**Kick-off: foldable mini camera quadcopter**

A toy brand that sells through discount chains wants a small camera quadcopter that a child can fold into a coat pocket. It reopens our price every season, so an assembly step saved now is worth more than a feature added. The volume is 200,000 a year, and the aim is 13 US dollars ex works without handset and charging lead.

Needs:

- Flight: 0.16 h on a charge, at a mean 14 W from a 3.7 V supply.
- Size ready to fly: within 210 x 210 x 45 mm over everything.
- Size folded: within 100 x 100 x 45 mm, by hand and without tools. Anything that comes off by hand may be packed beside it.
- Mass: 90 g at most, battery included.
- Landing: it comes down at 1 m/s on hard floors. Any one landing point must take 10 N upward without damage.
- Walls: children fly it into them. The blades must not touch a flat wall, whichever side meets it.
- Camera: live picture on a phone. It is aimed by hand anywhere from level to straight down, and stays there in flight.
- Control: the brand's 2.4 GHz handset, or the phone.
- Charging: the brand's present 5 V lead with a micro-USB B plug. The craft must not be able to fly while it charges, and charging must stop when the cell is outside 0 to 45 °C.
- Battery: changed by a child without tools, and impossible to fit the wrong way round.

We have a tool room, presses from 50 to 250 tonnes, pad printing, ultrasonic welding and an assembly hall. Firms nearby supply assembled circuit boards, springs, stampings, turned parts, die castings, cut foam, cable sets, motors and cells.

The designer's answer:

**What the brief comes down to**

Three cases size the craft: hovering for 0.16 h, 10 N under one foot, and a folded box of 100 mm. My design mass is 79 g. Adding up the pieces gives about 83 g, and I use that heavier figure for flight: 0.083 x 9.81 = 0.81 N, or 0.20 N a rotor.

**1. Four direct-driven propellers**

The propellers are 64.6 mm across. Ideal hover power goes with one over the diameter, so 50 mm propellers would need 29% more.

Each sits on the 1 mm shaft of a brushed coreless motor, 8 mm across and 16 long. Brushless motors would last longer, but need four three-phase controllers; the price rules them out. Geared motors would add four gear pairs and their shafts.

| | Torque a rotor |
|---|---|
| Hover, 16,100 rpm | 1.16 N mm |
| Full throttle, 19,900 rpm | 1.7 N mm |
| Motor, continuous | 1.2 N mm |
| Motor, stall | 3.7 N mm |

Hover, as the mean of the four, is only just inside the continuous rating, and full throttle is for bursts. The winding turns 1.5² x 0.8 = 1.8 W into heat in hover, so the pod has four slots above and the cup four windows below.

**2. Arms that fold against the flanks**

The rotors stand 96.6 mm apart across the craft. With fixed arms the motor pods alone would span 96.6 + 10.3 = 107 mm, however the blades are parked. So each arm turns 120° about an upright hinge, 25.5 mm from its rotor, until its pod lies 2 mm off the body.

The two hubs of a side then stand only 13.6 mm apart, and their blades must overlap. The anticlockwise propellers carry their blades 1.5 mm higher, and all blades are turned parallel before packing.

**3. Guards that come off**

Guards left on the folded arms would span 2 x (25.6 + 45 cos 25° + 1.6) = 136 mm. So the guards pull down off the cups. Each is a 132° arc on three spokes, facing outward; together the four meet a flat wall from any side. The rim's inner face is 12 mm beyond the blade tips. The guard is polypropylene (PP), which bends in a knock. Its slit ring springs onto the cup, and a nib holds it.

**4. A hinge whose screw cannot clamp the arm**

The arm's eye is 5.0 mm high in a fork of 5.2. It turns on a 4 mm boss of the hull, under an ear of the upper shell. The pivot screw pulls that ear onto the boss, not onto the eye, so the arm stays free however hard the screw is driven.

Thrust runs parallel to the hinge and does not try to fold the arm. The motor's reaction is 3.7 N mm at most, as it starts, so the detent is there for knocks: about 45 N mm, or 45 / 25.5 = 1.8 N at the rotor. I mould it into the hull as a 9 mm leaf, tapering from 1.8 to 0.9 mm so that it bends evenly. Steel springs would be four more pieces to buy and fit. The open notch lies 0.29 mm past the tooth: 0.17 of this takes up the eye's play, and the rest presses the arm on its stop.

**5. Landing on the motors' cups**

Feet on the belly would stand within its 36.6 mm width. Feet under the rotors stand 96.6 by 89.3 mm apart, but 10 N then gives 10 x 25.5 = 255 N mm at the hinge. So the leads' channel under the arm narrows from 2.7 to 1.3 mm toward the eye and leaves the root nearly solid. I estimate 20 MPa there, and 23 MPa in the hull beside the front leaves; both are still to be tested.

**6. A battery that cannot fly and charge at once**

The brief asks for 14 x 0.16 = 2.24 Wh, and a 650 mAh cell would hold 0.65 x 3.7 = 2.4 Wh. But hover draws 4.5 A even with that lighter cell, and would empty it in 0.65 / 4.5 = 0.144 h. So the cell has 800 mAh, or 3.0 Wh, and is 9.5 mm thick; the belly under it reaches down to 1.8 mm above the floor. The cell lies in its own case, which slides in from the tail and clicks home.

- The charging socket is in the case's front wall, out of reach when the battery is in.
- Bevels on the lower edges refuse it upside down; finger ribs at the tail are meant to refuse it backwards.
- A thermistor on the cell stops the charge outside 0 to 45 °C.
- That one reaches only the charging board. A second one beside it reaches the protection board, which disconnects a cell that gets too hot in flight.
- The cell has 0.8 mm to swell into.

**7. A camera held by friction**

A tilt motor would cost mass and money for a setting made by hand. The pod hangs on two pegs, each braked by an O-ring squeezed by 0.3 mm. A key on each peg limits the travel to 90°. The pivot is 10.1 mm above the floor, and the pod's lower front reaches about 9.7 from it, so it clears the floor by about 0.4 at the worst tilt. Play in the hinges can use that up on the ground, and a landing at 1 m/s does so at once, as the weak spots show.

**8. Boards and leads**

The flight board carries the sensors, the radio and the four motor switches. The video board lies beneath it, with its aerial in the tail. Motor leads run under the arms, pass over the detent leaf and have a loop in the hull, which takes the 6 mm that folding gives back. The camera's flat flex has slack for the tilt.

**Making**

- Hull, upper shell, two covers, belly, arms, motor cups, camera pod, brackets, battery tray and lid: injection moulded ABS. It is stiff, and the detent leaves strain it by only about 1%. How hot the motors make the pods that grip them must be measured before release. Walls are about 1.1 mm.
- Propellers and guards: moulded PP.
- Light guide: moulded polycarbonate (PC), smoked.
- Four boards: FR4, machine placed. Barometer pad: die-cut foam.
- Bought: motors, cell, two thermistors, cameras, lamps, switch, connectors, aerial, O-rings, 4 pivot screws and 18 small screws.

The tools are shared where the geometry allows. One cup and one guard fit all corners, and one bracket fits both sides. Arms and propellers need two hands each.

**Assembly and service**

1. Close the camera pod round its brackets and screw them under the hull's nose.
2. Fit battery plug and downward camera to the belly, and screw it on.
3. Fit aerial, video board and flight board from above.
4. Press the motors into the arms, snap on the cups, drop the arms onto their bosses and solder the leads.
5. Put on the upper shell with its lamps; drive the pivot screws.
6. Put on the covers, and screw them from below. The rear screws are reached through the empty battery bay.
7. Press on propellers, push on guards, slide in the battery.

With the covers off, the flight board is open and the arms stay held.

**Check against the brief**

| Target | Verdict |
|---|---|
| 0.16 h at 14 W, 3.7 V | Power missed, time not shown. In hover a motor takes 1.5 A at 1.4 + 1.5 x 0.8 = 2.6 V, so four draw 4 x 1.5 x 2.6 / 3.7 = 4.2 A from the cell; electronics 0.7 A: 4.9 A, or 18 W, and 0.8 / 4.9 = 0.163 h, or 9.8 minutes. That is only 2% over the need with the cell drained flat, so less weight or a better propeller must cut the draw, and a timed flight must show it |
| 210 x 210 x 45 mm | Met: 188 x 182 x 39 |
| Folded 100 x 100 x 45 mm | Met: 89 long, about 87 wide over the blades, 39 high, guards off |
| 90 g | Not shown: 79 to 83 g by estimate, to be weighed |
| 10 N on a foot, 1 m/s | 10 N to be tested; 1 m/s missed until the cups' toes are longer, see below |
| Blades clear of a flat wall | Met for an upright wall and a level craft that touches gently; the guards' give in a hard knock to be tested. From front or rear, 45 / (25.5 cos 29°) = 2.0 N on a guard already folds its arm and turns the guard aside: work out how far, and stiffen the detent if that bares the blades |
| Camera level to straight down | Travel met, 90°; hold in flight to be tested |
| Phone picture, 2.4 GHz control | To be tested |
| Brand's 5 V micro-USB B lead | Met: the battery has that socket |
| No flight while charging | Met |
| Charge only at 0 to 45 °C | To be tested |
| Battery by hand, one way only | Upside down the bay catches its square edges by about 1 mm: met. Backwards the finger ribs catch by only 0.3 mm a side: to be tested, as is the pull of about 8 N |
| 13 dollars | Not costed; price and machine time for 200,000 a year must be worked out before tools are ordered. Brushed direct drive, the moulded detent and the shared tools serve it |

Weak spots, accepted unless a test or a decision is named.

- Hover torque has no room for more mass. The cell lies behind the middle, so the rear motors carry more than the mean of 1.16 N mm and may pass their continuous 1.2. Before release the thrust stand must show that they bear it.
- The mean draw is above 14 W, so the buyer must say whether that figure binds or only the flight time.
- Full thrust is 4 x 0.31 / 0.81 = 1.5 times the weight on a full cell, and an estimated 1.2 times at 3.5 V.
- The inner folded blades clear the covers by only about 0.2 mm.
- The pod and the belly strike the floor in a landing at 1 m/s. That is 0.5 x 0.083 x 1² = 0.042 J, and four feet whose push rises to 10 N each need 2 x 0.042 / 40 = 0.0021 m, or 2.1 mm, to take it up; the belly has 1.8, and the pod 0.4 at its worst tilt. So the cups' toes must grow by at least 1.7 mm, which the height allows. The landing test must then show that cell and camera come to no harm.
- Charging at 0.3 A takes about 185 minutes.
- The temperature at which the protection board disconnects a hot cell is still to be set before release. The limit must lie above what the cell is measured to reach in normal flight, as the cut drops the craft.

design.py (build123d, millimetres) builds the pieces and their assembly, and ends with product, the parts list, where each made piece names the folder of its shop programs. Its other words: bodies: what moves as one, the first standing still; joins: how the copies of a body hold; joints: a tree, each at 0 in the pose drawn; after: joints that move first; holds_by: the pair that keeps a setting, or hand, or load; lifted: off the floor for this move; stops: copies that meet at the end of a range; followers: pushed along until they touch; cables: drawn only; order: each copy with the way it comes from, and how far; show: about six seconds of the product at work; comes_out: pulls right out; limbs: a latch, tab or flap that bends as part of its piece; yearly: how many are made in a year; spec: the ratings, loads, sizes and flows of such a product; drives: what moves each axis; tools: tool points with their payload; balances: it walks, flies, swims or balances. Part 1 of 3:

FILE: design.py
"""Folding mini camera quadcopter. The nose points to -y; +x is the craft's left."""

import functools
from math import atan2, cos, degrees, hypot, radians, sin, tan

from build123d import *


# ---- Axes
HINGE_X, HINGE_Y = 26, 32.3
ARM, ARM_ANGLE = 25.5, 29  # hinge to rotor; the open arm's angle off the cross axis
FOLD = 120  # each arm folds until it lies along the body
STOWED_AT = 59  # all blades then lie at this angle to the cross axis
CORNERS = {"front left": (1, -1), "front right": (-1, -1), "rear left": (1, 1), "rear right": (-1, 1)}
BLADES_AT = {"front left": 50, "front right": -56, "rear left": -51, "rear right": 51}  # the diagonals turn opposite ways, so there are two hands of propeller
TILT_Y, TILT_Z, TILT = -36.4, 10.1, 23  # the camera's pivot, and how far it looks down; the pod clears the floor at every tilt
TILT_RANGE = 90

# ---- Moulding and fits
WALL, DRAFT, SHUT_DRAFT, ROOT_R = 1.1, 1, 3, 0.4  # SHUT_DRAFT: where the mould's halves shut on each other; ROOT_R: the round in inside corners
PLAY, TIGHT = 0.1, 0.04  # a side between pieces; the link plug's grip
MOTOR_GRIP, SHAFT_GRIP, RING_GRIP = 0.08, 0.03, 0.08  # of the slit pod and cup on the can, of the hub on the shaft, and of the guard's slit ring on the cup
SCREW, PILOT, CLEAR, BOSS = 1.4, 1.1, 1.6, 3.2  # shell and board screws
PIVOT_SCREW, PIVOT_PILOT, PIVOT_CLEAR, PIVOT_HEAD_ROOM = 1.7, 1.3, 1.9, 3.7

# ---- Body: heights, then outlines (x, y) of the +x half
BELLY_Z, HULL_Z, DECK_Z, SEAM_Z, NOSE_RIM_Z, RIM_Z = 1.8, 15.6, 19.4, 21, 27.6, 30.2
SIDE, SHELL_WALL = 18.3, 1.2
FLOOR_Z = HULL_Z + SHELL_WALL
NOSE_TIP, NOSE = -49.2, [(11.4, -47.7), (20.2, -38.9)]
TAIL_TIP, TAIL = 38.2, (SIDE, 35.4)
CHIN = [(-47.7, 23.8), (-41.6, DECK_Z)]  # (y, z) of the slope under the nose
BAY_FRONT, BAY_REAR, CAMERA_BAY = -27.5, 23.3, 15  # the belly's ends; half the gap that the pod hangs in
FLANK = (-13, 14.7, 19.4)  # y at which the belly's raised side begins, starts to fall, and ends
LAMP_D, LAMP_ALONG, LAMP_Z, LAMP_SEAT = 4, 6.2, 23.6, 2.6

# ---- Covers. Rows: y, x and z of the centre panel's edge, width and rise of the step beside it, x and z of the shoulder
FRONT_ROWS = [(-51, 9.3, 28.5, 2.3, 0.85, 20.1, 26.8), (-41, 9.8, 31.8, 2.1, 0.75, 20.1, 29.9), (-31, 10.4, 33.4, 1.9, 0.7, 20.1, 31.4),
              (-20, 11, 34, 1.5, 0.6, 20.1, 32), (-8, 11.5, 34, 1.2, 0.6, 20.1, 32)]
REAR_ROWS = [(-13, 11.5, 34, 1.2, 0.6, 16.5, 33.2), (4, 11.5, 34, 1, 0.5, 16.5, 33.1), (19, 11.4, 33.9, 0.8, 0.35, 16.4, 32.8),
             (30, 11.2, 33.7, 0.6, 0.25, 15.9, 32.4), (39, 10.8, 33.2, 0.5, 0.2, 15.1, 31.9)]
CROWN_R, SHOULDER_FALL = 50, 2
SKIRT_X, SKIRT_Z, SKIRT_END, BROW = 21.5, 20.4, -15.3, 0.5  # BROW: how far the cover stands out over the nose
CROSS_SEAM_Y, CROSS_SEAM_END, CROSS_SEAM_GAP = -12.1, (16.6, -8.6), 0.15
BUTTON_Y, BUTTON_D, BUTTON_SLIT, BUTTON_NECK, BUTTON_TOP = -0.5, 6.2, 0.5, 3, 35.3  # a tab of the rear cover, slit free but for its neck
SYMBOL_R, SYMBOL_W, SYMBOL_GAP, SYMBOL_DEEP = 2, 0.5, 2, 0.2
NECK_T, SWITCH_Y, STEM_D, STEM_GAP, BUTTON_TRAVEL = 0.8, -2.7, 1.5, 0.05, 0.25  # a press strains the neck by 1.1%
DOT_Y, DOT_PITCH, DOT_D, DOT_TOP, DOT_SEAT_Z = -16.4, 7, 2.2, 35, 32.6
DOTS_Y = [DOT_Y + k * DOT_PITCH for k in (-1, 0, 1)]
GUIDE_D, GUIDE_L = 2.8, 6.4  # the light guide's rods, up to their shoulders
TOWERS, TOWER_Z, TOWER_BORE = [(12.6, -31), (12.6, 19.5)], 27, 3  # the covers' screws, reached beside the pod and through the empty bay

# ---- Forks, about the hinge: x outward, y away from the craft's middle
EAR_R, EAR_Z, EAR_SLOPE, EAR_CAP_Z, EAR_ROUND = 6.2, 26.7, 12, 28.1, 0.35
WING_ROOT, WING_Z, WING_SLOPES = (SIDE, 19.4), 30.1, (16, 3)  # the rear ear's fairing: its front corner, and its fall outward and rearward
WING_STEP = [(25.8, 21), (22.6, 39)]
CHEEK_Z, FORK_TOP, FORK_R = 17.4, 22.6, 4.9
PIVOT_D, PIVOT_TOP, PIVOT_SEAT_Z = 4, 23.4, 25.3
# The detent's leaf tapers from its root to its tooth, and so bends evenly: 10 N/mm, and 1% of strain on the cam's land
LEAF_X, LEAF_T, LEAF_ROOT, LEAF_TIP, LEAF_SLOT = -4.75, (1.8, 0.9), -9, 1.3, 0.8
CAM_R, CAM_Z, CLICK, PRELOAD = 4.6, 20.8, 0.6, 0.2  # the cam's land lifts the tooth by CLICK, a notch by PRELOAD
TOOTH_R, TOOTH_RAMPS = 0.2, (60, 35)  # the steep flank holds the arm open with about 45 N mm, the other holds it folded
NOTCH_SLACK = 0.17  # the open notch lies so much further on, which takes up the eye's play on its boss
BUTTRESS_BACK, BUTTRESS_END = LEAF_ROOT - 1.8, (0.5, -6.5)  # behind a front leaf's root, and where it runs out in the cheek
LEAD_Y = -4  # the motor leads cross the leaf here

# ---- Arm, pod and motor
EYE_D, EYE_Z, EYE_TOP, HEEL_R = 6.3, CHEEK_Z + PLAY, FORK_TOP - PLAY, 5.9  # HEEL_R: so far the beam is square, under the ear
BEAM_W, BEAM_Z, BEAM_EAVE, RIDGE_W, RIDGE_Z, RIDGE_FROM = 6, 17.8, 19.4, 1.4, 24.3, 10
CHANNEL_W, CHANNEL_TOP, CHANNEL_FROM, KEEPER_AT = 2.7, 21.4, 11.5, 14.5
GROOVE_W, GROOVE_TOP, GROOVE_TURN, LEAD_EXIT = 1.3, 20, 8, 5.8  # the channel's narrow end, which grips the leads
POD_D, POD_SEAM_Z, POD_TOP, POD_LIP_D = 10.3, 21.3, 30.6, 6
SLOT_W, SLOT_Z, WINDOW_W, WINDOW_Z = 1.8, 25.3, 2.2, 9.5
CUP_D, CUP_Z, FOOT_D, FOOT_Z, TOE_D = 9.7, 5.3, 4.7, 2.7, 3  # the foot's shoulder steps down to a thinner toe
FOOT_ROUND, TOE_ROUND = 0.6, 1.2
CUP_FLOOR, SNAP_Z, SNAP = 1.5, 19.9, 0.45  # the cup's two barbs snap over ledges on the arm
MOTOR_D, MOTOR_L, MOTOR_Z, SHAFT_D, SHAFT_L = 8, 16, 13.6, 1, 5.6  # size 816
KEY_W, KEY_TOP = 2.2, 19.2

# ---- Propeller. Blade rows: radius, blade angle, greatest thickness, half width at which the section has thinned to BLADE_RIM
HUB_D, HUB_Z, DOME_Z, PROP_R = 4.3, 31.2, 37, 32.3
BLADE_Z = {"A": 35.1, "B": 36.6}  # B's blades stand higher on their hub, so that they lap over A's unbent when the arms are folded
BLADE_ROWS = [(0, 20, 1.1, 2.6), (8, 17, 1, 3.8), (16, 14, 0.9, 4.6), (24, 12, 0.85, 4.65), (29, 11.5, 0.8, 3.5), (33, 11, 0.75, 1)]
BLADE_SECTION = [(-1, 0), (-0.7, 0.8), (0, 1), (0.7, 0.8), (1, 0)]  # shares of that half width, and of the thickness over the rim's
BLADE_EDGE = [(0.8, 1.8), (5, 3), (10, 3.8), (16, 4.4), (22, 4.55), (27, 3.95), (30.6, 2.4)]  # radius, half chord
CAMBER_R, BLADE_RIM = 20, 0.1  # the section is arched by this radius, and the outline leaves it edges of 0.25

# ---- Guard
RING_D, RING_Z, RING_TOP = 13, 13.3, 17.3
SLIT_Y, SLIT_W, NIB_R, NIB_Z, NIB_FROM, NIB_ARC = 0.3, 0.6, 4.65, 14, 153, 14  # the ring is slit behind its lug; its free end clicks into the cup, and holds by a face of 60 degrees
SPOKE_Z, SPOKE_W, SPOKE_H, SPOKE_FLAT, SPOKE_BEND_R, SPOKE_BEND, SPOKE_PITCH = 14.3, 1.5, 1.8, 27.2, 18.4, 74, 56
SPOKE_KNEE_H = 2.4  # the spoke's depth in the middle of its bend
RIM_R, GUARD_Z, RIM_W, RIM_H, RIM_SPAN, BALL_D = 45, 28.2, 1.5, 2.7, 132, 3.2
LUG_AT, LUG_D, LUG_TOP = 8.3, 3.8, 15.3

# ---- Camera pod. Rows: distance along the optical axis, width, height, corner radius
POD_FRONT_ROWS = [(0, 24, 17, 8), (2.5, 23.4, 16.5, 7.8), (4.9, 21.8, 15.2, 7.2), (6.8, 19.1, 13.1, 6.2), (8, 16.1, 10.8, 5.1), (8.8, 13, 8.3, 3.9)]
POD_BACK_ROWS = [POD_FRONT_ROWS[0], (2.4, 23.4, 16.3, 7.7), (4.6, 21.8, 14.2, 6.7), (6.3, 19.3, 11.2, 5.2), (7.3, 16.8, 8.4, 3.9)]
VISOR_W, VISOR_H, VISOR_FLOOR, VISOR_DRAFT, VISOR_ROUND, LENS_D = 16, 9.4, 6.7, 6, 0.2, 4.4
LENS_SEAT = VISOR_FLOOR - WALL
PANEL_W, PANEL_L, PANEL_R, PANEL_RISE = 16.4, 6.1, 5.2, 0.25
FACET_X, FACET_LEAN = 10.55, 7  # the flat on each side of the pod
HEAD_W, HEAD_T, BARREL_D, BARREL_L = 8, 2.6, 6.6, 2  # camera head
POD_SCREW_X, POD_SCREW_SEAT, POD_SCREW_ROOM = 5.7, 1.1, 2.9
POD_PIN, POD_PIN_D, POD_PIN_L = (5, -5.6), 1.2, 1.3  # both pins lie under the head, whose flex leaves its top edge
FLEX_EXIT, FLEX_WAY = 3.2, 13.2  # the slots pass the 12.5 mm end of the 24-way flex
PEG_D, PEG_L, BRACKET_X, BRACKET_T, BRACKET_W = 3, 2.45, 10.75, 1.6, 5.4
PEG_KEY_W, PEG_KEY_R, PEG_KEY_L = 1.4, 2.5, 1  # the tilt's stop
CORD, SQUEEZE, ORING_X = 1.2, 0.3, 10  # an O-ring 3 x 1.2 on each peg brakes the tilt
BRACKET_SCREW_X, BRACKET_PILOT_L = BRACKET_X + BOSS / 2, 3.5

# ---- Belly and battery
BELLY_DRAFT, BELLY_ROUND, BELLY_CHAMFER = 3.5, 3.2, 6.8
BELLY_SCREWS, BELLY_LUG_T = [(15.7, -25.3), (16.2, 25.3)], 1.3
BAY_MOUTH = TOWERS[1][1] - TOWER_BORE / 2  # the floor ends short of the rear cover's screws
GUIDE_RIBS_Y = (-12, 3, BAY_MOUTH - 0.7)
CASE_W, CASE_FRONT, CASE_REAR, CASE_WALL = 27.6, -17, 39.5, 1.05
CASE_Z, CASE_TOP = BELLY_Z + WALL + PLAY, HULL_Z - PLAY
CASE_FLOOR_Z, LID_Z = CASE_Z + CASE_WALL, CASE_TOP - CASE_WALL
CASE_BEVEL = 1.7  # on both lower edges: the battery enters one way up only
HOOKS_X, HOOK_W, HOOK_T, HOOK_L, BARB, BARB_L = {-1: [1.2], 1: [-7, 7]}, 3.6, 1.1, 6.2, 0.35, 0.8  # the lid's hooks at its front (-1) and rear (1) end
CELL, CELL_Y, TAPE = (25, 40, 9.5), 16.8, 0.1  # size 952540; it has 0.8, or 8%, to swell into
LATCH_W, LATCH_ROOT, LATCH_Y, LATCH_H, LATCH_RAMPS = 10, -1, -12, 0.85, (50, 27)  # about 3.5 N on the catch, at 1% of strain; about 8 N pull the battery out
CATCH_X, CATCH_PLAY, TAIL_ROOM = (3, LATCH_W / 2), 0.4, 1  # the catch's two teeth stand on either side of the pin header, whose soldered ends have TAIL_ROOM under the board
PLUG_X, PLUG, PLUG_PIN_D, PLUG_PIN_L, PLUG_PITCH = 8.3, (5.2, 5.5, 3.2), 1, 3.5, 2  # BT2.0 connector
PLUG_RIB, PLUG_RIB_AT, PLUG_CUP_D, PLUG_CUP_L, PLUG_LEAD_IN = (0.5, 1.2), 3, 1.4, 2.4, 0.25
USB_X, USB, USB_MOUTH, USB_OVERHANG = -7, (7.5, 5.5, 2.5), (6.9, 4.1, 1.85), 1.3  # micro-USB B socket
THERMISTORS_X, THERMISTOR_D, THERMISTOR_Z = (-8, 2.2), 1.6, 9.8  # the first serves the charging board, the second the protection board
DOWN_CAMERA, DOWN_CAMERA_Z, DOWN_HEAD, DOWN_LENS_D = (-5, -21.9), 3.5, (5, 5, 3), 3
DOWN_FLEX_X, DOWN_FLEX_W, POWER_LEADS_Y = -9.3, 4.5, -24.1  # both rise outside the lane of the nose camera's flex

# ---- Boards
BOARD_T = 0.8
FLIGHT_Z, FLIGHT_W, FLIGHT_Y, POWER_WAY = 24, 31.2, (-26, 16), (4, 2.4)  # POWER_WAY: the notch and the slot that the battery leads rise through
FLIGHT_SCREWS = [(x, y) for x in (-13.5, 13.5) for y in (-14.5, 13.5)]
VIDEO_Z, VIDEO_W, VIDEO_Y = 19, 23, (-18, 26)
VIDEO_SCREWS = [(9.2, -7.5), (-7.5, 23.6)]
PROTECTION, PROTECTION_Y, PROTECTION_Z, PROTECTION_NOTCH = (24.6, 12.4), -9.6, CASE_FLOOR_Z + TAIL_ROOM, (-2.2, 0.1)  # the charging board's ribs rise through the notch
HEADER, HEADER_AT, HEADER_PITCH = (2, 4, 2), (-0.4, -2), 2  # a 2 mm pin header joins the two boards of the battery, and spaces them
CHARGER_Z, CHARGER_CORNER, CHARGER_NOTCH = PROTECTION_Z + BOARD_T + HEADER[2], (1.4, 4.2), (-1.7, -4.4)  # the lid's hook passes through the notch
SWITCH, SWITCH_KNOB_D, SWITCH_KNOB_H = (3, 2.5, 1.2), 1.5, 0.4  # B3U tact switch
BAROMETER, PAD, PAD_CORNER = (11.5, -3), (5, 5, 3), 0.6
AERIAL_D, AERIAL_L, AERIAL_Y, AERIAL_Z = 2.4, 18, 33.5, 18.6
LINK_SOCKET, LINK_PLUG, LINK_DEEP, LINK_PITCH = (6, 4.3, 2.9), (4.8, 4.6, 1.8), 3, 1  # JST SH, 4 ways
# Where the leads end on the boards; the first of a pair is plus
MOTOR_PADS = {c: [(sx * x, FLIGHT_Y[sy > 0] - 1.6 * sy) for x in ((7.4, 9.4) if sy > 0 else (12, 14))] for c, (sx, sy) in CORNERS.items()}
LAMP_PADS = {side: [(side * x, FLIGHT_Y[0] + 1.6) for x in (3, 5)] for side in (1, -1)}
BATTERY_PADS = [(x, -16.4) for x in (8.2, 5.4)]
ANTENNA_PAD, COAX_AT = (-14, 2), (-4.5, 13.1)
FLEX_SOCKETS = [(0, VIDEO_Y[0]), (DOWN_CAMERA[0], -8.6)]  # mouths, for the nose camera and the downward one
CELL_PADS = [(x, PROTECTION[1] / 2 - 2.2) for x in (10.2, -10.2)]
HEADER_PINS = [(HEADER_AT[0], HEADER_AT[1] + s * HEADER_PITCH / 2) for s in (-1, 1)]
THERMISTOR_PADS, CHARGE_LAMP = [[(-1.4, 1.3), (-1.4, 2.9)], [(7.4, 2.9), (7.4, 1.3)]], (-10.9, 1.6)

FAR = 200  # a cutter's reach
BASE = (Align.CENTER, Align.CENTER, Align.MIN)


# ======== Helpers

def polar(r, angle):
    return r * cos(radians(angle)), r * sin(radians(angle))


def both(points):
    """Points of the +x half, and their mirror images."""
    return [(side * x, y) for x, y in points for side in (1, -1)]


def outline(front, points, rear):
    """A symmetric plan through the points of its +x half; its ends cross the centre line at y = front and y = rear."""
    with BuildSketch() as plan:
        with BuildLine():
            Polyline(points)
            Polyline([(-x, y) for x, y in points])
            for (x, y), tip in ((points[0], front), (points[-1], rear)):
                if tip == y:
                    Line((-x, y), (x, y))
                else:
                    ThreePointArc((-x, y), (0, tip), (x, y))
        make_face()
    return plan.sketch


def inset(sketch, by):
    with BuildSketch() as plan:
        add(sketch)
        if by:
            offset(amount=-by, kind=Kind.INTERSECTION)
    return plan.sketch


def prism(sketch, z0, z1, draft=DRAFT, wall=0):
    """The sketch, less a wall all round, at z0; drawn up or down to z1, and narrowing on the way."""
    with BuildPart() as solid:
        with BuildSketch(Plane.XY.offset(z0)):
            add(inset(sketch, wall))
        if draft:
            with BuildSketch(Plane.XY.offset(z1)):
                add(inset(sketch, wall + abs(z1 - z0) * tan(radians(draft))))
            loft(ruled=True)
        else:
            extrude(amount=z1 - z0)
    return solid.part


def flared(sketch, z0, z1, draft):
    """The sketch at z0, widening on its way to z1."""
    return prism(sketch, z1, z0, draft, -abs(z1 - z0) * tan(radians(draft)))


def box(x0, x1, y0, y1, z0, z1):
    return Solid.make_box(abs(x1 - x0), abs(y1 - y0), abs(z1 - z0), Plane((min(x0, x1), min(y0, y1), min(z0, z1))))


def rib(x0, x1, y0, y1, z0, z1):
    """A block with draft, rooted at z0."""
    lean = abs(z1 - z0) * tan(radians(DRAFT / 2 + 0.1))
    with BuildPart() as solid:
        for z, less in ((z0, 0), (z1, 2 * lean)):
            with BuildSketch(Plane(((x0 + x1) / 2, (y0 + y1) / 2, z))):
                Rectangle(abs(x1 - x0) - less, abs(y1 - y0) - less)
        loft(ruled=True)
    return solid.part


def post(d, z0, z1, draft=DRAFT):
    """A round boss or hole on the z axis, d across at z1 and wider toward its root at z0."""
    at = Plane((0, 0, z0), z_dir=(0, 0, z1 - z0))
    if not draft:
        return Solid.make_cylinder(d / 2, abs(z1 - z0), at)
    return Solid.make_cone(d / 2 + abs(z1 - z0) * tan(radians(draft)), d / 2, abs(z1 - z0), at)


def boss(d, z0, z1, draft=DRAFT):
    """A post that stands on z0, with a round at its root."""
    root = d / 2 + (z1 - z0) * tan(radians(draft))
    with BuildPart() as solid:
        with BuildSketch(Plane.XZ):
            with BuildLine():
                Polyline((root + ROOT_R, z0), (0, z0), (0, z1), (d / 2, z1), (root, z0 + ROOT_R))
                RadiusArc((root, z0 + ROOT_R), (root + ROOT_R, z0), -ROOT_R)
            make_face()
        revolve(axis=Axis.Z)
    return solid.part


def pin(d, z0, z1):
    return post(d, z0, z1, 0)


def side_view(points, x0=-FAR, x1=FAR):
    """A polygon of (y, z), drawn from x0 to x1."""
    with BuildPart() as solid:
        with BuildSketch(Plane.YZ.offset(x0)):
            Polygon(points, align=None)
        extrude(amount=x1 - x0, dir=(1, 0, 0))
    return solid.part


def turned(points, arc=360):
    """A polygon of (radius, z), revolved about the z axis."""
    with BuildPart() as solid:
        with BuildSketch(Plane.XZ):
            Polygon(points, align=None)
        revolve(axis=Axis.Z, revolution_arc=arc)
    return solid.part


def at_hinges(shape, ends=(-1, 1)):
    """A fork's feature, drawn about the rear left hinge, at the front (-1) and rear (1) hinges of both sides."""
    rear = shape.moved(Location((HINGE_X, HINGE_Y, 0)))
    left = [rear if end > 0 else rear.mirror(Plane.XZ) for end in ends]
    return left + [s.mirror(Plane.YZ) for s in left]


def pair(shape):
    return [shape, shape.mirror(Plane.YZ)]


HINGES = both([(HINGE_X, -HINGE_Y), (HINGE_X, HINGE_Y)])
EAR_TOP = Plane((0, 0, EAR_Z), x_dir=(0, 1, 0), z_dir=(sin(radians(EAR_SLOPE)), 0, cos(radians(EAR_SLOPE))))
NOSE_TURN = degrees(atan2(NOSE[1][1] - NOSE[0][1], NOSE[1][0] - NOSE[0][0]))


def lamp_plane(side):
    """On the nose's slanted face, z outward."""
    along, out = polar(LAMP_ALONG, NOSE_TURN), polar(1, NOSE_TURN - 90)
    return Plane((side * (NOSE[0][0] + along[0]), NOSE[0][1] + along[1], LAMP_Z), x_dir=(0, 0, 1), z_dir=(side * out[0], out[1], 0))


# ======== Outlines and rooms that the shells share

def ear_plan(end, inner_x):
    """An ear from its round tip in to x = inner_x: parallel-sided in front, widening to the wing's root at the rear."""
    inner = inner_x - HINGE_X
    root = (WING_ROOT[0] - HINGE_X, WING_ROOT[1] - HINGE_Y)
    lean = degrees(atan2(-root[1], -root[0]) - atan2(EAR_R, (hypot(*root) ** 2 - EAR_R ** 2) ** 0.5)) if end > 0 else ARM_ANGLE
    far, near = polar(EAR_R, ARM_ANGLE + 90), polar(EAR_R, lean - 90)
    with BuildSketch() as plan:
        with BuildLine():
            ThreePointArc(near, polar(EAR_R, ARM_ANGLE), far)
            Polyline(far, (inner, far[1] + (inner - far[0]) * tan(radians(ARM_ANGLE))), (inner, near[1] + (inner - near[0]) * tan(radians(lean))), near)
        make_face()
    return plan.sketch


def fork_room(z0, z1):
    """What the arm sweeps through, widening from z0 to z1; its two straight walls are the stops."""
    reach, shut = 2 * EAR_R + 2, ARM_ANGLE - FOLD
    edge = lambda angle, along, side, more: tuple(a + b for a, b in zip(polar(along, angle), polar(BEAM_W / 2 + more, angle + 90 * side)))
    with BuildPart() as room:
        for z, more in ((z0, 0), (z1, abs(z1 - z0) * tan(radians(0.6)))):
            with BuildSketch(Plane.XY.offset(z)):
                Polygon(edge(shut, 0, -1, more), edge(shut, reach, -1, more), polar(reach, (shut + ARM_ANGLE) / 2), edge(ARM_ANGLE, reach, 1, more), edge(ARM_ANGLE, 0, 1, more), align=None)
        loft(ruled=True)
        add(post(2 * FORK_R, z1, z0))
    return room.part


def lead_window():
    """Where the motor leads pass under the upper shell's wall"""
    return box(SIDE - HINGE_X - 2, SIDE - HINGE_X + 1, LEAD_Y - 1.8, LEAD_Y + 1.8, SEAM_Z - 1, FORK_TOP)


def under_chin(rise=0):
    (y0, z0), (y1, z1) = CHIN
    z = lambda y: z0 + rise + (y - y0) * (z1 - z0) / (y1 - y0)
    return side_view([(y0 - 4, z(y0 - 4)), (y0 - 5, z(y1 + 3)), (y1 + 3, z(y1 + 3))])


def body_plan():
    return outline(NOSE_TIP, [*NOSE, (NOSE[1][0], -HINGE_Y - 2), (SIDE, -HINGE_Y), TAIL], TAIL_TIP)


def crown(rows, half_width, foot, wall=0):
    """A cover's arched body: crowned centre panel, steps, side panels and rounded shoulders; with wall, the room in it."""
    with BuildPart() as solid:
        for y, x, z, step, rise, edge_x, edge_z in rows:
            z, edge_z, width = z - wall * 1.05, edge_z - wall * 1.05, half_width - wall
            eave = (width - (edge_z - SHOULDER_FALL - foot) * tan(radians(DRAFT)), edge_z - SHOULDER_FALL + wall / 2)
            shoulder = (edge_x - wall / 2, edge_z + wall / 6)
            with BuildSketch(Plane.XZ.offset(-y)):
                with BuildLine():
                    ThreePointArc((-x, z), (0, z + x * x / CROWN_R / 2), (x, z))
                    for s in (1, -1):
                        Polyline((s * x, z), (s * (x + step), z + rise), (s * shoulder[0], shoulder[1]))
                        SagittaArc((s * shoulder[0], shoulder[1]), (s * eave[0], eave[1]), s * 0.27 * (1 - wall / 3))
                        Line((s * eave[0], eave[1]), (s * width, foot))
                    Line((-width, foot), (width, foot))
                make_face()
        loft()
    return solid.part


def front_cover_plan():
    (x0, y0), (x1, y1), (seam_x, seam_y) = *NOSE, CROSS_SEAM_END
    wide = SKIRT_X + 3
    return outline(NOSE_TIP - BROW, [(x0 + BROW / 2, y0 - BROW), (wide, y0 - BROW + (wide - x0 - BROW / 2) * (y1 - y0) / (x1 - x0)),
                                     (wide, seam_y + (wide - seam_x) * (SKIRT_END - seam_y) / (SKIRT_X - seam_x)), CROSS_SEAM_END], CROSS_SEAM_Y)


def front_cover_body(wall=0):
    """The front cover's skin, or the room that a wall leaves in it."""
    with BuildPart() as solid:
        add(crown(FRONT_ROWS, SKIRT_X, SKIRT_Z - 2, wall))
        add(prism(front_cover_plan(), SKIRT_Z - wall, DOME_Z, wall=wall), mode=Mode.INTERSECT)
    return solid.part


def front_cover_reliefs():
    """What lies under the front cover's rim: the nose wall, the shell's sides, and the ears. Their edges lean, as the mould shuts along them."""
    reliefs = at_hinges(flared(inset(ear_plan(-1, SIDE), -PLAY / 2), EAR_CAP_Z + PLAY, HULL_Z, SHUT_DRAFT), (-1,))
    for half, front, rear, top in ((SKIRT_X - WALL - 3 * PLAY, NOSE_TIP - 3, -HINGE_Y, NOSE_RIM_Z), (SIDE, SKIRT_END, 0, RIM_Z + PLAY)):
        reliefs.append(flared(outline(front, [(half, front), (half, rear)], rear), top, HULL_Z, SHUT_DRAFT))
    return reliefs


def rear_cover_body(wall=0):
    wide, front = SIDE + 2, REAR_ROWS[0][0] - 3
    plan = outline(front, [(wide, front), (wide, TAIL[1] - 0.75)], TAIL_TIP - 0.15)
    with BuildPart() as solid:
        add(crown(REAR_ROWS, SIDE - PLAY, RIM_Z - 3, wall))
        add(prism(plan, RIM_Z - wall, DOME_Z, wall=wall), mode=Mode.INTERSECT)
        add(prism(front_cover_plan(), DOME_Z, RIM_Z - 2, wall=-wall - CROSS_SEAM_GAP), mode=Mode.SUBTRACT)
    return solid.part


def cover_pilot():
    """Cores a cover's boss up to the wall"""
    return post(PILOT - 0.07, TOWER_Z, TOWER_Z + 5.8, 0.7)


def ear_blank(plan, wall=0):
    """The plan under an ear's sloping top, less a wall all round."""
    with BuildPart() as blank:
        add(prism(plan, SEAM_Z - wall, EAR_CAP_Z - wall, wall=wall))
        split(bisect_by=EAR_TOP.moved(Location((0, 0, -wall))), keep=Keep.BOTTOM)
    return blank.part


def ear_body(end):
    """An upper ear about its hinge."""
    with BuildPart() as ear:
        add(ear_blank(ear_plan(end, SIDE - WALL / 2)))
        fillet([e for e in ear.faces().filter_by(EAR_TOP)[0].edges() if e.center().Z < EAR_CAP_Z - PLAY], EAR_ROUND)
    return ear.part


@functools.cache
def ear_pocket(end):
    """The pocket under an ear, between its rim, the screw's boss and the shell's wall; its ceiling is rounded into all three"""
    with BuildPart() as pocket:
        add(ear_blank(ear_plan(end, SIDE - WALL), WALL))
        add(post(EYE_D + 2 * PLAY, EAR_CAP_Z, SEAM_Z - 2 * WALL), mode=Mode.SUBTRACT)
        ceiling = pocket.faces().filter_by(lambda face: face.normal_at().Z > 0.9)
        rim = [e for face in ceiling for e in face.edges() if sum(e in other.edges() for other in ceiling) == 1]
        fillet(rim, WALL / 2)
    return pocket.part


def wing():
    """The fairing over the rear left ear's root."""
    top = Plane((*WING_ROOT, WING_Z), z_dir=(tan(radians(WING_SLOPES[0])), tan(radians(WING_SLOPES[1])), 1))
    (x0, y0), (x1, y1) = WING_STEP
    with BuildPart() as solid:
        add(at_hinges(prism(ear_plan(1, SIDE - WALL / 2), SEAM_Z, RIM_Z - PLAY), (1,))[0])
        split(bisect_by=top, keep=Keep.BOTTOM)
        split(bisect_by=Plane((x0, y0, EAR_Z), z_dir=(y1 - y0, x0 - x1, 4)), keep=Keep.BOTTOM)
    return solid.part


def tub_plan():
    prong = lambda x: (x, -HINGE_Y - EAR_R / cos(radians(ARM_ANGLE)) - (x - HINGE_X) * tan(radians(ARM_ANGLE)) + PLAY)
    waist = SIDE - WALL - 3 * PLAY
    return outline(BAY_FRONT, [(CAMERA_BAY, BAY_FRONT), prong(CAMERA_BAY), prong(SIDE), (SIDE, FLANK[0] - PLAY), (waist, FLANK[0] - PLAY),
                               (waist, FLANK[2] + PLAY), (SIDE, FLANK[2] + PLAY), TAIL], TAIL_TIP)


def deck_plan():
    return outline(NOSE_TIP, [*NOSE, (NOSE[1][0], -HINGE_Y - 2), (SIDE - WALL, -HINGE_Y), (SIDE - WALL, BAY_FRONT + 2 * WALL)], BAY_FRONT + 2 * WALL)


def hull_rooms():
    """What is hollowed out of the hull from above, but for the forks."""
    with BuildPart() as tub:
        add(prism(inset(tub_plan(), SHELL_WALL), SEAM_Z + 1, FLOOR_Z))
        fillet([e for e in tub.edges().group_by(Axis.Z)[0] if e.length > 20], ROOT_R)
    with BuildPart() as deck:
        add(prism(inset(deck_plan(), SHELL_WALL), SEAM_Z + 1, DECK_Z + WALL, 0))
        add(box(WALL - SIDE, SIDE - WALL, -HINGE_Y - 1, BAY_FRONT + 2 * WALL, DECK_Z + WALL, SEAM_Z + 1))
        add(under_chin(1.4 * WALL), mode=Mode.SUBTRACT)
    # The nose camera's flex comes up through the deck
    flex_way = box(-FLEX_WAY / 2, FLEX_WAY / 2, BAY_FRONT - 2.5, BAY_FRONT + 2 * WALL, DECK_Z - 1, SEAM_Z + 1)
    return [tub.part, deck.part, flex_way, *at_hinges(leaf_slot())]


def tower_bores():
    return [post(TOWER_BORE, HULL_Z, TOWER_Z - WALL, 0.6).moved(Location((x, y, 0))) for x, y in both(TOWERS)]


def tooth(back, ramps=TOOTH_RAMPS, deep=CLICK):
    """The detent's tooth, or a notch for it, on the -x side of the hinge and pointing at it; its flanks run back to x = back."""
    steep, easy = [tan(radians(ramp)) for ramp in ramps]
    apex = deep - CAM_R + TOOTH_R * (1 / cos(radians(sum(ramps) / 2)) - 1)
    with BuildSketch() as plan:
        Polygon((apex, 0), (back, (apex - back) / easy), (back, (back - apex) / steep), align=None)
        fillet(plan.vertices().sort_by(Axis.X)[-1], TOOTH_R)
    return plan.sketch


def leaf_slot():
    """The detent's leaf stands free in a slot right through the hull"""
    back, end, mouth = LEAF_X - LEAF_T[0], LEAF_TIP + LEAF_SLOT, -EYE_D / 2 - PLAY
    with BuildSketch() as plan:
        Polygon((LEAF_X + LEAF_SLOT, LEAF_ROOT), (LEAF_X + LEAF_SLOT, -2), (mouth, -2), (mouth, end), (back - 2 * PLAY, end), (back - LEAF_SLOT - PLAY, LEAF_ROOT), align=None)
        fillet(plan.vertices().group_by(Axis.Y)[0].sort_by(Axis.X)[-1], ROOT_R - PLAY)
    return prism(inset(plan.sketch, -PLAY / 2), SEAM_Z + PLAY, HULL_Z, 0.55)


def detent_leaf():
    """Its root is rounded into the slot's end on both sides, and the tooth's top is bevelled to let the cam in"""
    root, tip, r = LEAF_X - LEAF_T[0], LEAF_X - LEAF_T[1], ROOT_R - PLAY
    with BuildSketch() as plan:
        Polygon((LEAF_X, LEAF_TIP), (tip, LEAF_TIP), (tip, 0), (root, LEAF_ROOT), (root - LEAF_SLOT / 2, LEAF_ROOT), (root - LEAF_SLOT / 2, LEAF_ROOT - 0.3),
                (LEAF_X + LEAF_SLOT / 2, LEAF_ROOT - 0.3), (LEAF_X + LEAF_SLOT / 2, LEAF_ROOT), (LEAF_X, LEAF_ROOT), align=None)
        fillet([v for v in plan.vertices() if abs(v.Y - LEAF_ROOT) < 0.01 and root - PLAY < v.X < LEAF_X + PLAY], r)
    with BuildPart() as leaf:
        add(prism(plan.sketch, HULL_Z, CAM_Z, 0.55))
        add(prism(tooth(LEAF_X - PLAY), HULL_Z, CAM_Z, 0.55))
        split(bisect_by=Plane((-CAM_R, 0, CAM_Z), z_dir=(1, 0, 1)), keep=Keep.BOTTOM)
    return leaf.part


def buttress_plan():
    inner = SIDE - HINGE_X - WALL / 2
    with BuildSketch() as plan:
        Polygon((inner, BUTTRESS_BACK), (-BEAM_W / 2, BUTTRESS_BACK), BUTTRESS_END, (inner, BUTTRESS_END[1]), align=None)
    return plan.sketch


def buttresses(z1=HULL_Z):
    """They back the roots of the front leaves, under the cover's skirt, and carry the cheeks round the ends of the leaves' slots"""
    return at_hinges(prism(buttress_plan(), SKIRT_Z - PLAY, z1, 0.6), (-1,))


def belly_body(wall=0):
    plan = outline(BAY_FRONT, [(SIDE - BELLY_CHAMFER, BAY_FRONT), (SIDE, BAY_FRONT + BELLY_CHAMFER), (SIDE, BAY_REAR)], BAY_REAR)
    with BuildPart() as solid:
        add(prism(plan, SEAM_Z, BELLY_Z + wall, BELLY_DRAFT, wall))
        fillet([e for e in solid.edges() if e.center().Z < SEAM_Z - 1], BELLY_ROUND - wall)
    return solid.part


def flank_view(x0, x1):
    return side_view([(FLANK[0], HULL_Z), (FLANK[2], HULL_Z), (FLANK[1], SEAM_Z - PLAY), (FLANK[0] + 3 * PLAY, SEAM_Z - PLAY)], x0, x1)


def battery_way():
    """The bay's mouth widens upward from the floor"""
    floor = BELLY_Z + WALL
    with BuildSketch() as plan:
        Rectangle(CASE_W + 4 * PLAY, CASE_REAR, align=(Align.CENTER, Align.MIN))
    return flared(plan.sketch, floor, SEAM_Z, SHUT_DRAFT)


def case_bevels(leg, y0=-FAR, y1=FAR):
    """All that lies outside the bevels on the battery's lower edges; leg is measured from the edge of its outline."""
    x, reach = CASE_W / 2 - leg, 5
    with BuildPart() as wedge:
        with BuildSketch(Plane.XZ.offset(-y0)):
            Polygon((x - 0.5, CASE_Z - 0.5), (x + reach, CASE_Z - 0.5), (x + reach, CASE_Z + reach), align=None)
        extrude(amount=y1 - y0, dir=(0, 1, 0))
    return pair(wedge.part)


def latch_view(top, slack=0):
    """The catch's two teeth, or with slack the notches for them; the steep flank, toward the nose, holds the battery in."""
    low, (steep, easy) = BELLY_Z + WALL, [tan(radians(ramp)) for ramp in LATCH_RAMPS]
    front, rear = LATCH_Y - 0.3 - LATCH_H / steep, LATCH_Y + 0.3 + LATCH_H / easy + slack
    return pair(side_view([(front, low), (rear, low), (rear - (top - low) / easy, top), (front + (top - low) / steep, top)], CATCH_X[0] - slack, CATCH_X[1] + slack))


def pod_body(rows, wall=0):
    """A half of the camera pod along +z, a bulb with a flat on each side; with wall, the room in it."""
    depth, (_, widest, highest, _) = rows[-1][0], rows[0]
    with BuildPart() as solid:
        for along, width, height, corner in rows:
            with BuildSketch(Plane.XY.offset(along * (1 - wall / depth))):
                RectangleRounded(width * (1 - 2 * wall / widest), height * (1 - 2 * wall / highest), corner * (1 - 2 * wall / highest))
        loft()
        for s in (1, -1):
            split(bisect_by=Plane((s * (FACET_X - wall), 0, 0), z_dir=(s, 0, tan(radians(FACET_LEAN)))), keep=Keep.BOTTOM)
    return solid.part


def visor():
    """The oblong recess round the lens."""
    top = POD_FRONT_ROWS[-1][0] + PLAY
    with BuildSketch() as plan:
        SlotOverall(VISOR_W, VISOR_H)
    return prism(plan.sketch, top, VISOR_FLOOR, VISOR_DRAFT)


def blade_sheet(height, under=0):
    """The twisted, cambered sheet that a blade is cut from, along +x at that height; with under, all that lies so far below its middle."""
    widest = max(h for _, h in BLADE_EDGE) + 0.8
    with BuildPart() as sheet:
        for r, angle, thick, half in BLADE_ROWS:
            upper, lower = [], []
            for across, fullness in BLADE_SECTION:
                y = across * (widest if under else half)
                middle = height + y * tan(radians(angle)) - y * y / CAMBER_R / 2
                skin = 0 if under else (BLADE_RIM + fullness * (thick - BLADE_RIM)) / 2
                upper.append((y, middle + skin))
                lower.append((y, middle - skin - under))
            with BuildSketch(Plane.YZ.offset(r)):
                with BuildLine():
                    Spline(upper)
                    Spline(lower)
                    for end in (0, -1):
                        Line(lower[end], upper[end])
                make_face()
        loft()
    return sheet.part


# ======== Moulded pieces

@functools.cache
def make_front_cover():
    with BuildPart() as room:
        add(front_cover_body(WALL))
        # Screw bosses
        with Locations(both(TOWERS[:1])):
            add(post(BOSS, DOME_Z, TOWER_Z), mode=Mode.SUBTRACT)
    with BuildPart() as cover:
        add(front_cover_body())
        add([room.part, *front_cover_reliefs()], mode=Mode.SUBTRACT)
        # Pilot holes, and the light guide's seats
        with Locations(both(TOWERS[:1])):
            add(cover_pilot(), mode=Mode.SUBTRACT)
        with Locations([(0, y) for y in DOTS_Y[:2]]):
            add(post(DOT_D + 2, DOT_TOP - 0.4, DOT_SEAT_Z))
            add(pin(DOT_D + PLAY, DOT_SEAT_Z, DOME_Z), mode=Mode.SUBTRACT)
    return cover.part


@functools.cache
def make_rear_cover():
    lip = SIDE - SHELL_WALL - PLAY
    with BuildPart() as cover:
        add(rear_cover_body())
        add(rear_cover_body(WALL), mode=Mode.SUBTRACT)
        # Screw bosses, and tabs that locate it in the shell's rim
        with Locations(both(TOWERS[1:])):
            add(post(BOSS, RIM_Z + 3.2, TOWER_Z))
            add(cover_pilot(), mode=Mode.SUBTRACT)
        for y in (-4, 10):
            add(pair(rib(lip - WALL, lip + 0.02, y - 2.5, y + 2.5, RIM_Z + 2, RIM_Z - 1.2)))
        # The power button: a slit frees its tab, and a groove marks it
        with BuildSketch(Plane((0, BUTTON_Y, RIM_Z))):
            Circle(BUTTON_D / 2 + BUTTON_SLIT)
            Circle(BUTTON_D / 2, mode=Mode.SUBTRACT)
            Rectangle(BUTTON_NECK, BUTTON_D, align=(Align.CENTER, Align.MIN), mode=Mode.SUBTRACT)
        extrude(amount=DOME_Z - RIM_Z, mode=Mode.SUBTRACT)
        with BuildSketch(Plane((0, BUTTON_Y, BUTTON_TOP - SYMBOL_DEEP))):
            Circle(SYMBOL_R)
            Circle(SYMBOL_R - SYMBOL_W, mode=Mode.SUBTRACT)
            Rectangle(SYMBOL_GAP, BUTTON_D, align=(Align.CENTER, Align.MAX), mode=Mode.SUBTRACT)
            with Locations((0, -SYMBOL_R + SYMBOL_W)):
                Rectangle(SYMBOL_W, SYMBOL_R - PLAY)
        extrude(amount=1, mode=Mode.SUBTRACT)
        # Its neck is thinned from below, and its stem stands over the switch
        add(box(-BUTTON_D / 2 - 1, BUTTON_D / 2 + 1, BUTTON_Y + SYMBOL_R + PLAY, BUTTON_Y + BUTTON_D, RIM_Z, BUTTON_TOP - NECK_T), mode=Mode.SUBTRACT)
        with Locations((0, SWITCH_Y)):
            add(post(STEM_D, BUTTON_TOP - NECK_T, FLIGHT_Z + BOARD_T + SWITCH[2] + SWITCH_KNOB_H + STEM_GAP, 0.6))
        with Locations((0, DOTS_Y[2])):
            add(pin(DOT_D + 2 * PLAY, DOT_SEAT_Z, DOME_Z), mode=Mode.SUBTRACT)
    return cover.part


@functools.cache
def upper_shell_body():
    with BuildPart() as room:
        add(prism(inset(body_plan(), SHELL_WALL - 2 * PLAY), RIM_Z + 1, SEAM_Z - 1, 0.6))
        add(under_chin(1.4 * WALL), mode=Mode.SUBTRACT)
        # A pad behind each lamp
        depth = LAMP_SEAT
        add(pair(rib(-3.2, 3.2, -0.5, -depth, SEAM_Z - 2, RIM_Z + 2).moved(Location((*tuple(lamp_plane(1).origin)[:2], 0), NOSE_TURN + 180))), mode=Mode.SUBTRACT)
    with BuildPart() as walls:
        add(prism(body_plan(), SEAM_Z, RIM_Z, 0.6))
        add([box(-FAR, FAR, -FAR, CROSS_SEAM_END[1] - 1.5, NOSE_RIM_Z, FAR), under_chin()], mode=Mode.SUBTRACT)
    with BuildPart() as shell:
        # A ledge closes the gap behind the front cover's skirt
        add(pair(box(SIDE - WALL / 2, SKIRT_X - WALL - 2 * PLAY, -HINGE_Y + EAR_R, SKIRT_END - 1, SEAM_Z, SEAM_Z + WALL)))
        for end in (-1, 1):
            add(at_hinges(ear_body(end), (end,)))
        add(pair(wing()))
        for end in (-1, 1):
            add(at_hinges(ear_pocket(end), (end,)), mode=Mode.SUBTRACT)
        add(walls.part)
        add(room.part, mode=Mode.SUBTRACT)
        add(at_hinges(fork_room(FORK_TOP, SEAM_Z - 1)), mode=Mode.SUBTRACT)
        add(at_hinges(lead_window()), mode=Mode.SUBTRACT)
        with Locations(HINGES):
            add(pin(PIVOT_D + PLAY, SEAM_Z, PIVOT_TOP), mode=Mode.SUBTRACT)
            add(pin(PIVOT_CLEAR, PIVOT_TOP, PIVOT_SEAT_Z), mode=Mode.SUBTRACT)
            add(post(PIVOT_HEAD_ROOM, RIM_Z, PIVOT_SEAT_Z), mode=Mode.SUBTRACT)
        with Locations([lamp_plane(side) for side in (1, -1)]):
            add(pin(LAMP_D + PLAY, -LAMP_SEAT - 0.2, 1), mode=Mode.SUBTRACT)
    return shell.part


def make_upper_shell():
    """Turned as it lies in its mould, where the lamp holes run along +x and -y."""
    with BuildPart() as shell:
        add(upper_shell_body(), rotation=(0, 0, NOSE_TURN))
    return shell.part


@functools.cache
def make_hull():
    with BuildPart() as hull:
        add(prism(deck_plan(), SEAM_Z, DECK_Z, 0))
        add(under_chin(), mode=Mode.SUBTRACT)
        add(prism(tub_plan(), SEAM_Z, HULL_Z))
        for end in (-1, 1):
            add(at_hinges(prism(ear_plan(end, SIDE - WALL / 2), SEAM_Z, HULL_Z), (end,)))
        add(buttresses())
        add([*hull_rooms(), *at_hinges(fork_room(CHEEK_Z, SEAM_Z + 1))], mode=Mode.SUBTRACT)
        add(at_hinges(detent_leaf()))
        with Locations(HINGES):
            add(turned([(0, CHEEK_Z), (PIVOT_D / 2 + 0.05, CHEEK_Z), (PIVOT_D / 2 - 0.03, PIVOT_TOP - 0.3), (PIVOT_D / 2 - 0.3, PIVOT_TOP), (0, PIVOT_TOP)]))
            add(post(PIVOT_PILOT - 0.07, PIVOT_TOP, CHEEK_Z, 0.7), mode=Mode.SUBTRACT)
        # Towers for the covers' screws, posts for the boards and bosses for the belly
        for tower, foot in zip(TOWERS, (DECK_Z + WALL, FLOOR_Z)):
            with Locations(both([tower])):
                add(boss(TOWER_BORE + 1.9, foot, TOWER_Z, 0.6))
                add(pin(CLEAR, TOWER_Z - WALL, TOWER_Z), mode=Mode.SUBTRACT)
        add(tower_bores(), mode=Mode.SUBTRACT)
        for places, top, pilot in ((FLIGHT_SCREWS, FLIGHT_Z, FLIGHT_Z - 4.2), (VIDEO_SCREWS, VIDEO_Z, HULL_Z), (both(BELLY_SCREWS), DECK_Z, HULL_Z)):
            with Locations(places):
                add(boss(BOSS - 0.2, FLOOR_Z, top))
                add(pin(PILOT, pilot, top), mode=Mode.SUBTRACT)
        with Locations([(-x, y) for x, y in VIDEO_SCREWS]):
            add(boss(2, FLOOR_Z, VIDEO_Z))
        # The camera brackets' screw holes, and ribs that keep the brackets square
        with Locations(both([(BRACKET_SCREW_X, TILT_Y)])):
            add(pin(CLEAR, DECK_Z, SEAM_Z), mode=Mode.SUBTRACT)
        add(pair(box(BRACKET_X + 0.2, BRACKET_X + BOSS, TILT_Y - BRACKET_W / 2 - PLAY - 1, TILT_Y - BRACKET_W / 2 - PLAY, DECK_Z - 1, DECK_Z)))
        # Ways for the downward camera's flex and the battery leads, and the aerial's cradles
        with BuildSketch(Plane.XY.offset(HULL_Z)):
            with Locations((DOWN_FLEX_X, DOWN_CAMERA[1])):
                RectangleRounded(1.6, DOWN_FLEX_W + 1, ROOT_R)
            with Locations((PLUG_X, POWER_LEADS_Y)):
                RectangleRounded(*POWER_WAY, ROOT_R)
        extrude(amount=SHELL_WALL, mode=Mode.SUBTRACT)
        add(pair(box(6, 6 + WALL, AERIAL_Y - 2.2, AERIAL_Y + 2.2, FLOOR_Z, AERIAL_Z + 0.8)))
        with BuildSketch(Plane.YZ):
            with Locations((AERIAL_Y, AERIAL_Z + 1)):
                SlotCenterToCenter(2, AERIAL_D + 0.04, rotation=90)
        extrude(amount=8, both=True, mode=Mode.SUBTRACT)
    return hull.part


def plug_plan():
    """The plug's housing with its two grip ribs; the mating face is y = 0."""
    with BuildSketch() as plan:
        Rectangle(*PLUG[:2], align=(Align.CENTER, Align.MAX))
        with Locations((0, -PLUG_RIB_AT)):
            Rectangle(PLUG[0] + 2 * PLUG_RIB[0], PLUG_RIB[1])
    return plan.sketch

@functools.cache
def make_belly():
    floor, guide = BELLY_Z + WALL, CASE_W / 2 + PLAY
    plug_z, plug_face = PROTECTION_Z + BOARD_T, CASE_FRONT - PLAY
    with BuildPart() as above:
        add(box(-FAR, FAR, -FAR, FAR, HULL_Z, FAR))
        add(flank_view(-FAR, FAR), mode=Mode.SUBTRACT)
    with BuildPart() as room:
        add([belly_body(WALL), battery_way()])
        add(box(-CASE_W / 2 - 2 * PLAY, CASE_W / 2 + 2 * PLAY, BAY_MOUTH, CASE_REAR, 0, floor))
        # Ribs guide the battery; their gussets, from the mouth on, pass only its bevelled underside
        for y in GUIDE_RIBS_Y:
            add(pair(rib(guide - 0.05, SIDE, y - SHELL_WALL / 2, y + SHELL_WALL / 2, BELLY_Z, HULL_Z - 1)), mode=Mode.SUBTRACT)
            add(case_bevels(CASE_BEVEL - 2 * PLAY, y - WALL / 2 + PLAY / 2, y + WALL / 2 - PLAY / 2), mode=Mode.SUBTRACT)
    with BuildPart() as belly:
        add(belly_body())
        add(above.part, mode=Mode.SUBTRACT)
        # Screw lugs
        for x, y in BELLY_SCREWS:
            with BuildSketch(Plane.XY.offset(HULL_Z)):
                with Locations(*[Location((s * (x - 0.7 * (y < 0)), y - 1.5 * y / abs(y)), 90 + s * 25 * (y < 0)) for s in (1, -1)]):
                    SlotCenterToCenter(3, 4)
            extrude(amount=-BELLY_LUG_T)
        add(room.part, mode=Mode.SUBTRACT)
        with Locations(both(BELLY_SCREWS)):
            add(pin(CLEAR, HULL_Z - BELLY_LUG_T, HULL_Z), mode=Mode.SUBTRACT)
        # Ribs that stop the battery at the front
        add([rib(x, x + WALL, CASE_FRONT - 2, CASE_FRONT + 0.04, floor, floor + 3) for x in (-2.4, 1.8)])
        # The latch: a tongue of the floor with a ramped catch
        with BuildSketch(Plane.XY.offset(BELLY_Z)):
            with Locations((0, LATCH_ROOT)):
                Rectangle(LATCH_W + 2, LATCH_ROOT - LATCH_Y + 2.5, align=(Align.CENTER, Align.MAX))
                Rectangle(LATCH_W, LATCH_ROOT - LATCH_Y + 1.5, align=(Align.CENTER, Align.MAX), mode=Mode.SUBTRACT)
        extrude(amount=WALL, mode=Mode.SUBTRACT)
        add(latch_view(floor + LATCH_H))
        # The plug's cradle, whose slots take its ribs and with them the push and pull of the battery; the downward camera's pocket
        for s in (1, -1):
            add(rib(PLUG_X + s * 1.6, PLUG_X + s * (PLUG[0] / 2 + PLUG_RIB[0] + 1), plug_face - PLUG[1] + 0.5, plug_face - 0.5, floor, plug_z + PLUG[2] - 0.6))
        with BuildSketch(Plane.XY.offset(plug_z)):
            with Locations((PLUG_X, plug_face)):
                add(inset(plug_plan(), -0.03))
        extrude(amount=PLUG[2], mode=Mode.SUBTRACT)
        with Locations(DOWN_CAMERA):
            half = DOWN_HEAD[0] / 2 + 0.05
            add(box(-half, half, -half, half, floor, DOWN_CAMERA_Z))
            add(pair(box(half, half + 1, -half, half, floor, floor + 2.5)))
            add(pin(DOWN_LENS_D + 2 * PLAY, BELLY_Z - 1, DOWN_CAMERA_Z), mode=Mode.SUBTRACT)
    return belly.part


GROOVE_PLACE = Location((CHANNEL_FROM + 0.5, 0, 0), GROOVE_TURN)
GROOVE_L = CHANNEL_FROM + 0.5 - EYE_D / 2


def lead_channel():
    """The leads' channel under the beam. Toward the eye it is a narrow groove off the middle, which leaves the root nearly solid"""
    with BuildPart() as channel:
        with BuildSketch(Plane.YZ.offset(CHANNEL_FROM)) as section:
            with Locations((0, EYE_Z)):
                Trapezoid(CHANNEL_W, CHANNEL_TOP - EYE_Z, 85, align=(Align.CENTER, Align.MIN))
            fillet(section.vertices().group_by(Axis.Y)[-1], ROOT_R)
        extrude(amount=ARM - CHANNEL_FROM)
        add(rib(-GROOVE_L, 0, -GROOVE_W / 2, GROOVE_W / 2, EYE_Z, GROOVE_TOP).moved(GROOVE_PLACE))
        add(rib(-GROOVE_L, LEAD_EXIT - EYE_D / 2 - GROOVE_L, -GROOVE_W / 2, GROOVE_W / 2, EYE_Z, CAM_Z + 0.5).moved(GROOVE_PLACE))
        # Two keepers pinch the leads, inboard of the guard's pin
        for s in (1, -1):
            add(rib(KEEPER_AT - 0.5, KEEPER_AT + 0.5, s * (GROOVE_W / 2 - PLAY), s * CHANNEL_W, CHANNEL_TOP + PLAY, BEAM_Z + 0.5), mode=Mode.SUBTRACT)
    return channel.part


def lead_exit():
    """The leads rise out of the groove onto a shelf beside the eye, level with the top of the cam"""
    with BuildPart() as notch:
        add(rib(-CHANNEL_FROM - 1, LEAD_EXIT - EYE_D / 2 - GROOVE_L + PLAY, -BEAM_W / 2, GROOVE_W / 2 + PLAY, RIDGE_Z, CAM_Z).moved(GROOVE_PLACE))
        add(post(EYE_D - 0.1, EYE_Z, EYE_TOP, 0.6), mode=Mode.SUBTRACT)
    return notch.part


def snap_grooves(reach=BEAM_W):
    """Their floors are the ledges for the cup's barbs"""
    return [box(ARM - POD_D / 2, ARM - 2, side * (BEAM_W / 2 - SNAP - PLAY), side * reach, SNAP_Z, POD_SEAM_Z) for side in (1, -1)]


def eye_bore():
    radius = PIVOT_D / 2 + PLAY
    return turned([(0, EYE_Z), (radius + 0.2, EYE_Z), (radius + 0.02, EYE_Z + 0.3), (radius - 0.03, EYE_TOP), (0, EYE_TOP)])


def motor_bore():
    """A lead-in, a band that centres the 816 motor's can, and a seat that grips it under the lip."""
    r, seat, top = MOTOR_D / 2, (MOTOR_D - MOTOR_GRIP) / 2, MOTOR_Z + MOTOR_L
    return turned([(0, EYE_Z), (r + 0.2, EYE_Z), (r + 0.15, POD_SEAM_Z), (r + 0.02, POD_SEAM_Z + 0.4), (seat, top - 3.9), (seat, top - 1), (seat - 0.005, top), (0, top)])


@functools.cache
def make_arm_b():
    """The arm that folds clockwise: eye on the origin, motor pod at x = ARM."""
    open_notch = 180 - ARM_ANGLE
    with BuildPart() as arm:
        with BuildSketch(Plane.YZ):
            with BuildLine():
                Polyline((BEAM_W / 2, BEAM_Z), (BEAM_W / 2, BEAM_EAVE), (RIDGE_W / 2, RIDGE_Z), (-RIDGE_W / 2, RIDGE_Z), (-BEAM_W / 2, BEAM_EAVE), (-BEAM_W / 2, BEAM_Z), close=True)
            make_face()
        extrude(amount=ARM - 1)
        fillet(arm.edges().filter_by(Axis.X).group_by(Axis.Z)[-1], 0.5)
        with BuildSketch(Plane.XZ):
            Polygon((-1, EYE_TOP), (RIDGE_FROM - 0.5, EYE_TOP), (RIDGE_FROM + 0.7, RIDGE_Z + 0.2), (-1, RIDGE_Z + 0.2), align=None)
        extrude(amount=BEAM_W, both=True, mode=Mode.SUBTRACT)
        # Under the ear the beam is square and fills the fork
        with BuildSketch(mode=Mode.PRIVATE) as heel:
            Circle(HEEL_R)
            Rectangle(HEEL_R, BEAM_W, align=(Align.MIN, Align.CENTER), mode=Mode.INTERSECT)
        add(prism(heel.sketch, BEAM_Z, EYE_TOP, 0.6))
        add(prism(heel.sketch, BEAM_Z, EYE_Z, 0))
        # The eye and its cam. The notch for open lies a little past the tooth, whose steep flank so presses the arm on its stop;
        # the shallow notch takes it when the arm is folded
        add(post(EYE_D - 0.1, EYE_Z, EYE_TOP, 0.6))
        with BuildSketch(mode=Mode.PRIVATE) as cam:
            with BuildLine():
                rim = CenterArc((0, 0), CAM_R, open_notch - 24, FOLD + 41)
                Polyline(rim @ 1, (0, 0), rim @ 0)
            make_face()
            add(tooth(LEAF_X).moved(Location((0, PRELOAD / tan(radians(TOOTH_RAMPS[0])) + NOTCH_SLACK))), rotation=-ARM_ANGLE, mode=Mode.SUBTRACT)
            add(tooth(LEAF_X, TOOTH_RAMPS[1:] * 2, CLICK - PRELOAD), rotation=FOLD - ARM_ANGLE, mode=Mode.SUBTRACT)
        add(prism(cam.sketch, EYE_Z, CAM_Z, 0.55))
        add(eye_bore(), mode=Mode.SUBTRACT)
        # The pod; its foot fills the notch in the cup
        with BuildSketch(Plane.XY.offset(BEAM_Z)):
            with Locations((ARM, 0)):
                Circle(POD_D / 2)
            Rectangle(2 * ARM, BEAM_W, mode=Mode.INTERSECT)
        extrude(amount=POD_SEAM_Z - BEAM_Z)
        with Locations((ARM, 0)):
            add(turned([(0, POD_SEAM_Z), (POD_D / 2, POD_SEAM_Z), (POD_D / 2 - 0.1, POD_TOP - 0.4), (POD_D / 2 - 0.5, POD_TOP), (0, POD_TOP)]))
            add([motor_bore(), pin(POD_LIP_D, POD_SEAM_Z, POD_TOP)], mode=Mode.SUBTRACT)
            with PolarLocations(0, 4):
                add(pod_slot(), mode=Mode.SUBTRACT)
        add([lead_channel(), lead_exit(), *snap_grooves()], mode=Mode.SUBTRACT)
    return arm.part


def pod_slot():
    return rib(1, POD_D, -SLOT_W / 2, SLOT_W / 2, POD_TOP + 1, SLOT_Z)


def make_arm_a():
    with BuildPart() as arm:
        add(make_arm_b())
        mirror(about=Plane.XZ, mode=Mode.REPLACE)
    return arm.part


def cup_notch(reach=POD_D):
    """From the top down: the barbs, room for the arm's beam, the ledge for the guard's nib, and the slot that the leads climb in."""
    half, barb, sill, low = BEAM_W / 2 + 1.5 * PLAY, BEAM_W / 2 - SNAP, BEAM_Z - PLAY, WINDOW_Z + 1.2
    side = [(half, sill), (half, SNAP_Z + PLAY / 2), (barb, SNAP_Z + PLAY / 2), (barb, SNAP_Z + 0.7), (half - PLAY, POD_SEAM_Z)]
    return side_view([(-1, sill), (-1, low), (1, low), (1, NIB_Z), (2.6, NIB_Z), (2.6, sill), *side, *[(-y, z) for y, z in reversed(side)]], -reach, -1)


def cup_window():
    return rib(MOTOR_D / 2 - 0.9, POD_D, -WINDOW_W / 2, WINDOW_W / 2, CUP_Z - 1, WINDOW_Z)
